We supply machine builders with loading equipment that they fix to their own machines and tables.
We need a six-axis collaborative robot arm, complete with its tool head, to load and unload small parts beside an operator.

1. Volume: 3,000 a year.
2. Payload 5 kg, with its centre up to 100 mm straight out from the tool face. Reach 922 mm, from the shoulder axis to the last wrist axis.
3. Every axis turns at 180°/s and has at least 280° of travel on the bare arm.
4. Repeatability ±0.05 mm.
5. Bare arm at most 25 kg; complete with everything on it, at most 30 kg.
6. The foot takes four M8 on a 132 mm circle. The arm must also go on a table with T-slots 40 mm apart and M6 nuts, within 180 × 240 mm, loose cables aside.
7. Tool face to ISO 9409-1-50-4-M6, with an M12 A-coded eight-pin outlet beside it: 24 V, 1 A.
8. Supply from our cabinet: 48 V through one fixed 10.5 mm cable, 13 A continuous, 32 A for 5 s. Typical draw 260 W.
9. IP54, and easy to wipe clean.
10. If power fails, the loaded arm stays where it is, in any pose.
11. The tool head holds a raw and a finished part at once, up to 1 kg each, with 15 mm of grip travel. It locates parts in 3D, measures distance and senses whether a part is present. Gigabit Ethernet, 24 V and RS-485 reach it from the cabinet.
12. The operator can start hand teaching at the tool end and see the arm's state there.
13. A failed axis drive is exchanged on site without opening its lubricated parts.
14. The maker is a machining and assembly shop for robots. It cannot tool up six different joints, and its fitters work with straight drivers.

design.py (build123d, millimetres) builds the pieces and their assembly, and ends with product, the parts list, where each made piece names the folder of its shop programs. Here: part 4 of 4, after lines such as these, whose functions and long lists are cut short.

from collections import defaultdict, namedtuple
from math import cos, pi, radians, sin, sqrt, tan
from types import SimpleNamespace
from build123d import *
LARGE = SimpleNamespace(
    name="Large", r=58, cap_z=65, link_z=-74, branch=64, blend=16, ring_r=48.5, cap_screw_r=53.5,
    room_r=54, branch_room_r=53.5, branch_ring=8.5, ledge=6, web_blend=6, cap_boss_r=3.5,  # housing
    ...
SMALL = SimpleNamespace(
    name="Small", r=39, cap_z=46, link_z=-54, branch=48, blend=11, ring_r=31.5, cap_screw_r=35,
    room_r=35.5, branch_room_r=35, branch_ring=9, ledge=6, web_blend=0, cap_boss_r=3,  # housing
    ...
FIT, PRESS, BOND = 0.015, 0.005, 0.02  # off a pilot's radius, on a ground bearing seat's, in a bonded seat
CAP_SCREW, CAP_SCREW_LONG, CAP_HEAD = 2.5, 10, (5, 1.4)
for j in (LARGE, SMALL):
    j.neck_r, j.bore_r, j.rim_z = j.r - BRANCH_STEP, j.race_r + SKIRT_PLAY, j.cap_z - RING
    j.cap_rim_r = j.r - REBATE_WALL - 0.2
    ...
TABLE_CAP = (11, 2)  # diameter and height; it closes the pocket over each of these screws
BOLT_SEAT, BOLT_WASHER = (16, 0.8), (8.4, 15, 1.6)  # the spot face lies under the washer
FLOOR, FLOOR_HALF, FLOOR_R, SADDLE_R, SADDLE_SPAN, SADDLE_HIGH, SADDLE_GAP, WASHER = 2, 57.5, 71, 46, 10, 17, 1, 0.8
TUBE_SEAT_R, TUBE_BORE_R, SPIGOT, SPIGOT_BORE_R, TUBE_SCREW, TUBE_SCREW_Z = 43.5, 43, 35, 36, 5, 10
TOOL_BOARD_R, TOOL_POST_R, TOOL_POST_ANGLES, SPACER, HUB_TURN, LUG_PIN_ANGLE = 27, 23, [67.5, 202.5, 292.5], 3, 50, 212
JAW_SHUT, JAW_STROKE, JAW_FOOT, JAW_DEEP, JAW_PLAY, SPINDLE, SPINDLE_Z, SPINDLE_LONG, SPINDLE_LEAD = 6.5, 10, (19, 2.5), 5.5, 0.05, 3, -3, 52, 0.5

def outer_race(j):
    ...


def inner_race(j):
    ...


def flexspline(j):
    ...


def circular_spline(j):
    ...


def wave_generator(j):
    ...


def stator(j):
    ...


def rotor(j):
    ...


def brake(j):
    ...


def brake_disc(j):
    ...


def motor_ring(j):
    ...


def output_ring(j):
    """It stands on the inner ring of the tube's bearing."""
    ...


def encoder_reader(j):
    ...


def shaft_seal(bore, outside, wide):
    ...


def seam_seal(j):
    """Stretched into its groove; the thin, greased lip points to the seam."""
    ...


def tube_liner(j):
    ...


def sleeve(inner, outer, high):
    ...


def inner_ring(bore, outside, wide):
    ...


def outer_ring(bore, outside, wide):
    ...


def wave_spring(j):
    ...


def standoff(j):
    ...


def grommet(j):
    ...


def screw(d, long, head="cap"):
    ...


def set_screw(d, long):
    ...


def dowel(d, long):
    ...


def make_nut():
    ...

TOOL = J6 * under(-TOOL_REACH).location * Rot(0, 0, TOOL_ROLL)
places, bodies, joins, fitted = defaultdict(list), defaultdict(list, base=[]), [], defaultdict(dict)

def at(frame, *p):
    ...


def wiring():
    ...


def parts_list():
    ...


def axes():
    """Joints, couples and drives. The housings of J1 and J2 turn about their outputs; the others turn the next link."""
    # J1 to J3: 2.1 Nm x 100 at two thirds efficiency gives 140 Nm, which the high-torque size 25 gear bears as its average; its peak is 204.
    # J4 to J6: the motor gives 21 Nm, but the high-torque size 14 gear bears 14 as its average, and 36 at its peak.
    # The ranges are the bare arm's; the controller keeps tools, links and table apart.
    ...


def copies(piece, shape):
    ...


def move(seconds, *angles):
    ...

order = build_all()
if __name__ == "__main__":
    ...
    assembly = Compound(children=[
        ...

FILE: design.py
        *copies("Large seam seal", seam_seal(LARGE)),  # Large seam seal
        *copies("Large shaft seal", shaft_seal(*LARGE.seal)),  # Large shaft seal
        *copies("Large standoff", standoff(LARGE)),  # Large standoff
        *copies("Large stator", stator(LARGE)),  # Large stator
        *copies("Large tube bearing inner", inner_ring(*LARGE.guide)),  # Large tube bearing inner
        *copies("Large tube bearing outer", outer_ring(*LARGE.guide)),  # Large tube bearing outer
        *copies("Large tube liner", tube_liner(LARGE)),  # Large tube liner
        *copies("Large tube seal", shaft_seal(*LARGE.tube_seal)),  # Large tube seal
        *copies("Large wave generator", wave_generator(LARGE)),  # Large wave generator
        *copies("Large wave spring", wave_spring(LARGE)),  # Large wave spring
        *copies("Small brake", brake(SMALL)),  # Small brake
        *copies("Small brake disc", brake_disc(SMALL)),  # Small brake disc
        *copies("Small circular spline", circular_spline(SMALL)),  # Small circular spline
        *copies("Small encoder reader", encoder_reader(SMALL)),  # Small encoder reader
        *copies("Small flexspline", flexspline(SMALL)),  # Small flexspline
        *copies("Small front bearing inner", inner_ring(*SMALL.bearing)),  # Small front bearing inner
        *copies("Small front bearing outer", outer_ring(*SMALL.bearing)),  # Small front bearing outer
        *copies("Small grommet", grommet(SMALL)),  # Small grommet
        *copies("Small motor encoder ring", motor_ring(SMALL)),  # Small motor encoder ring
        *copies("Small output bearing inner", inner_race(SMALL)),  # Small output bearing inner
        *copies("Small output bearing outer", outer_race(SMALL)),  # Small output bearing outer
        *copies("Small output encoder ring", output_ring(SMALL)),  # Small output encoder ring
        *copies("Small rear bearing inner", inner_ring(*SMALL.bearing)),  # Small rear bearing inner
        *copies("Small rear bearing outer", outer_ring(*SMALL.bearing)),  # Small rear bearing outer
        *copies("Small rotor", rotor(SMALL)),  # Small rotor
        *copies("Small seam seal", seam_seal(SMALL)),  # Small seam seal
        *copies("Small shaft seal", shaft_seal(*SMALL.seal)),  # Small shaft seal
        *copies("Small standoff", standoff(SMALL)),  # Small standoff
        *copies("Small stator", stator(SMALL)),  # Small stator
        *copies("Small tube bearing inner", inner_ring(*SMALL.guide)),  # Small tube bearing inner
        *copies("Small tube bearing outer", outer_ring(*SMALL.guide)),  # Small tube bearing outer
        *copies("Small tube liner", tube_liner(SMALL)),  # Small tube liner
        *copies("Small tube seal", shaft_seal(*SMALL.tube_seal)),  # Small tube seal
        *copies("Small wave generator", wave_generator(SMALL)),  # Small wave generator
        *copies("Small wave spring", wave_spring(SMALL)),  # Small wave spring
        *copies("Base washer", sleeve(BOLT_WASHER[0] / 2, BOLT_WASHER[1] / 2, BOLT_WASHER[2])),  # Base washer
        *copies("Board spacer", sleeve(1.35, 2.5, SPACER)),  # Board spacer
        *copies("Cap screw", screw(CAP_SCREW, CAP_SCREW_LONG, "button")),  # Cap screw
        *copies("Cheek screw", screw(4, 10, "button")),  # Cheek screw
        *copies("Dowel 3x8", dowel(3, 8)),  # Dowel 3x8
        *copies("Dowel 4x16", dowel(4, 16)),  # Dowel 4x16
        *copies("Dowel 5x10", dowel(5, 10)),  # Dowel 5x10
        *copies("Dowel 6x10", dowel(6, 10)),  # Dowel 6x10
        *copies("Dowel 6x20", dowel(6, 20)),  # Dowel 6x20
        *copies("Dowel 8x16", dowel(8, 16)),  # Dowel 8x16
        *copies("Earth screw", screw(4, 8)),  # Earth screw
        *copies("Earth washer", sleeve(2.15, 4.5, WASHER)),  # Earth washer
        *copies("Floor screw", screw(3, 8, "sunk")),  # Floor screw
        *copies("Nut M3", make_nut()),  # Nut M3
        *copies("Saddle screw", screw(3, 25, "sunk")),  # Saddle screw
        *copies("Screw M2.5x10", screw(2.5, 10)),  # Screw M2.5x10
        *copies("Screw M2.5x6", screw(2.5, 6)),  # Screw M2.5x6
        *copies("Screw M2.5x8", screw(2.5, 8)),  # Screw M2.5x8
        *copies("Screw M2x12", screw(2, 12)),  # Screw M2x12
        *copies("Screw M2x6", screw(2, 6)),  # Screw M2x6
        *copies("Screw M2x8", screw(2, 8)),  # Screw M2x8
        *copies("Screw M3x10", screw(3, 10)),  # Screw M3x10
        *copies("Screw M3x14", screw(3, 14)),  # Screw M3x14
        *copies("Screw M3x16", screw(3, 16)),  # Screw M3x16
        *copies("Screw M3x20", screw(3, 20)),  # Screw M3x20
        *copies("Screw M3x25", screw(3, 25)),  # Screw M3x25
        *copies("Screw M3x35", screw(3, 35)),  # Screw M3x35
        *copies("Screw M3x6", screw(3, 6)),  # Screw M3x6
        *copies("Screw M3x8", screw(3, 8)),  # Screw M3x8
        *copies("Screw M4x14", screw(4, 14)),  # Screw M4x14
        *copies("Screw M4x16", screw(4, 16)),  # Screw M4x16
        *copies("Screw M4x40", screw(4, 40)),  # Screw M4x40
        *copies("Screw M4x50", screw(4, 50)),  # Screw M4x50
        *copies("Screw M5x12", screw(5, 12)),  # Screw M5x12
        *copies("Screw M6x14", screw(6, 14)),  # Screw M6x14
        *copies("Screw M6x20", screw(6, 20)),  # Screw M6x20
        *copies("Screw M6x25", screw(6, 25)),  # Screw M6x25
        *copies("Screw M8x35", screw(8, 35)),  # Screw M8x35
        *copies("Set screw M2x2", set_screw(2, 2)),  # Set screw M2x2
        *copies("Set screw M2x4", set_screw(2, 4)),  # Set screw M2x4
        *copies("Table cap", sleeve(0, TABLE_CAP[0] / 2 + BOND, TABLE_CAP[1])),  # Table cap
        *copies("Table screw", screw(6, 14)),  # Table screw
        *copies("Tube screw", screw(TUBE_SCREW, 12, "sunk")),  # Tube screw
    ])
    product = {
        "name": "Six-axis collaborative robot arm, 5 kg", "yearly": 3000,
        "pieces": parts_list(), "bodies": bodies, "joins": joins, **axes(), "order": order, "harnesses": wiring(),
        "tools": [{"on": "Tool flange-1", "at": at(TOOL, 0, 0, 0), "payload_kg": 5}],
        "show": [{"move": {"grip 2": -JAW_STROKE}, "seconds": 0.4}, move(0.8, 0, -8, -3, 5, 0, 0), {"move": {"grip 2": 0}, "seconds": 0.4}, move(0.8, 0, 18, -5, -23, 0, 0),
                 move(1.4, -80, -2, 12, 14, 0, 0), {"move": {"grip 2": -JAW_STROKE}, "seconds": 0.4}, move(1.4, -50, 25, 10, -40, 45, 90),
                 {"move": {"grip 1": JAW_STROKE}, "seconds": 0.4}, move(1.4, 0, 0, 0, 0, 0, 0)],
        "stands": False, "mounted": ["Adapter plate-1", *order[1]["put"]],
        # The arm weighs 22 kg; adapter plate, dress pack and tools are estimated at 3.7 kg.
        "spec": {"grams": 25700, "volts": 48, "watts": 260, "ip": 54, "mates": [["Tool flange-1", "PCD 50"], ["Base-1", "PCD 132"]]},
    }
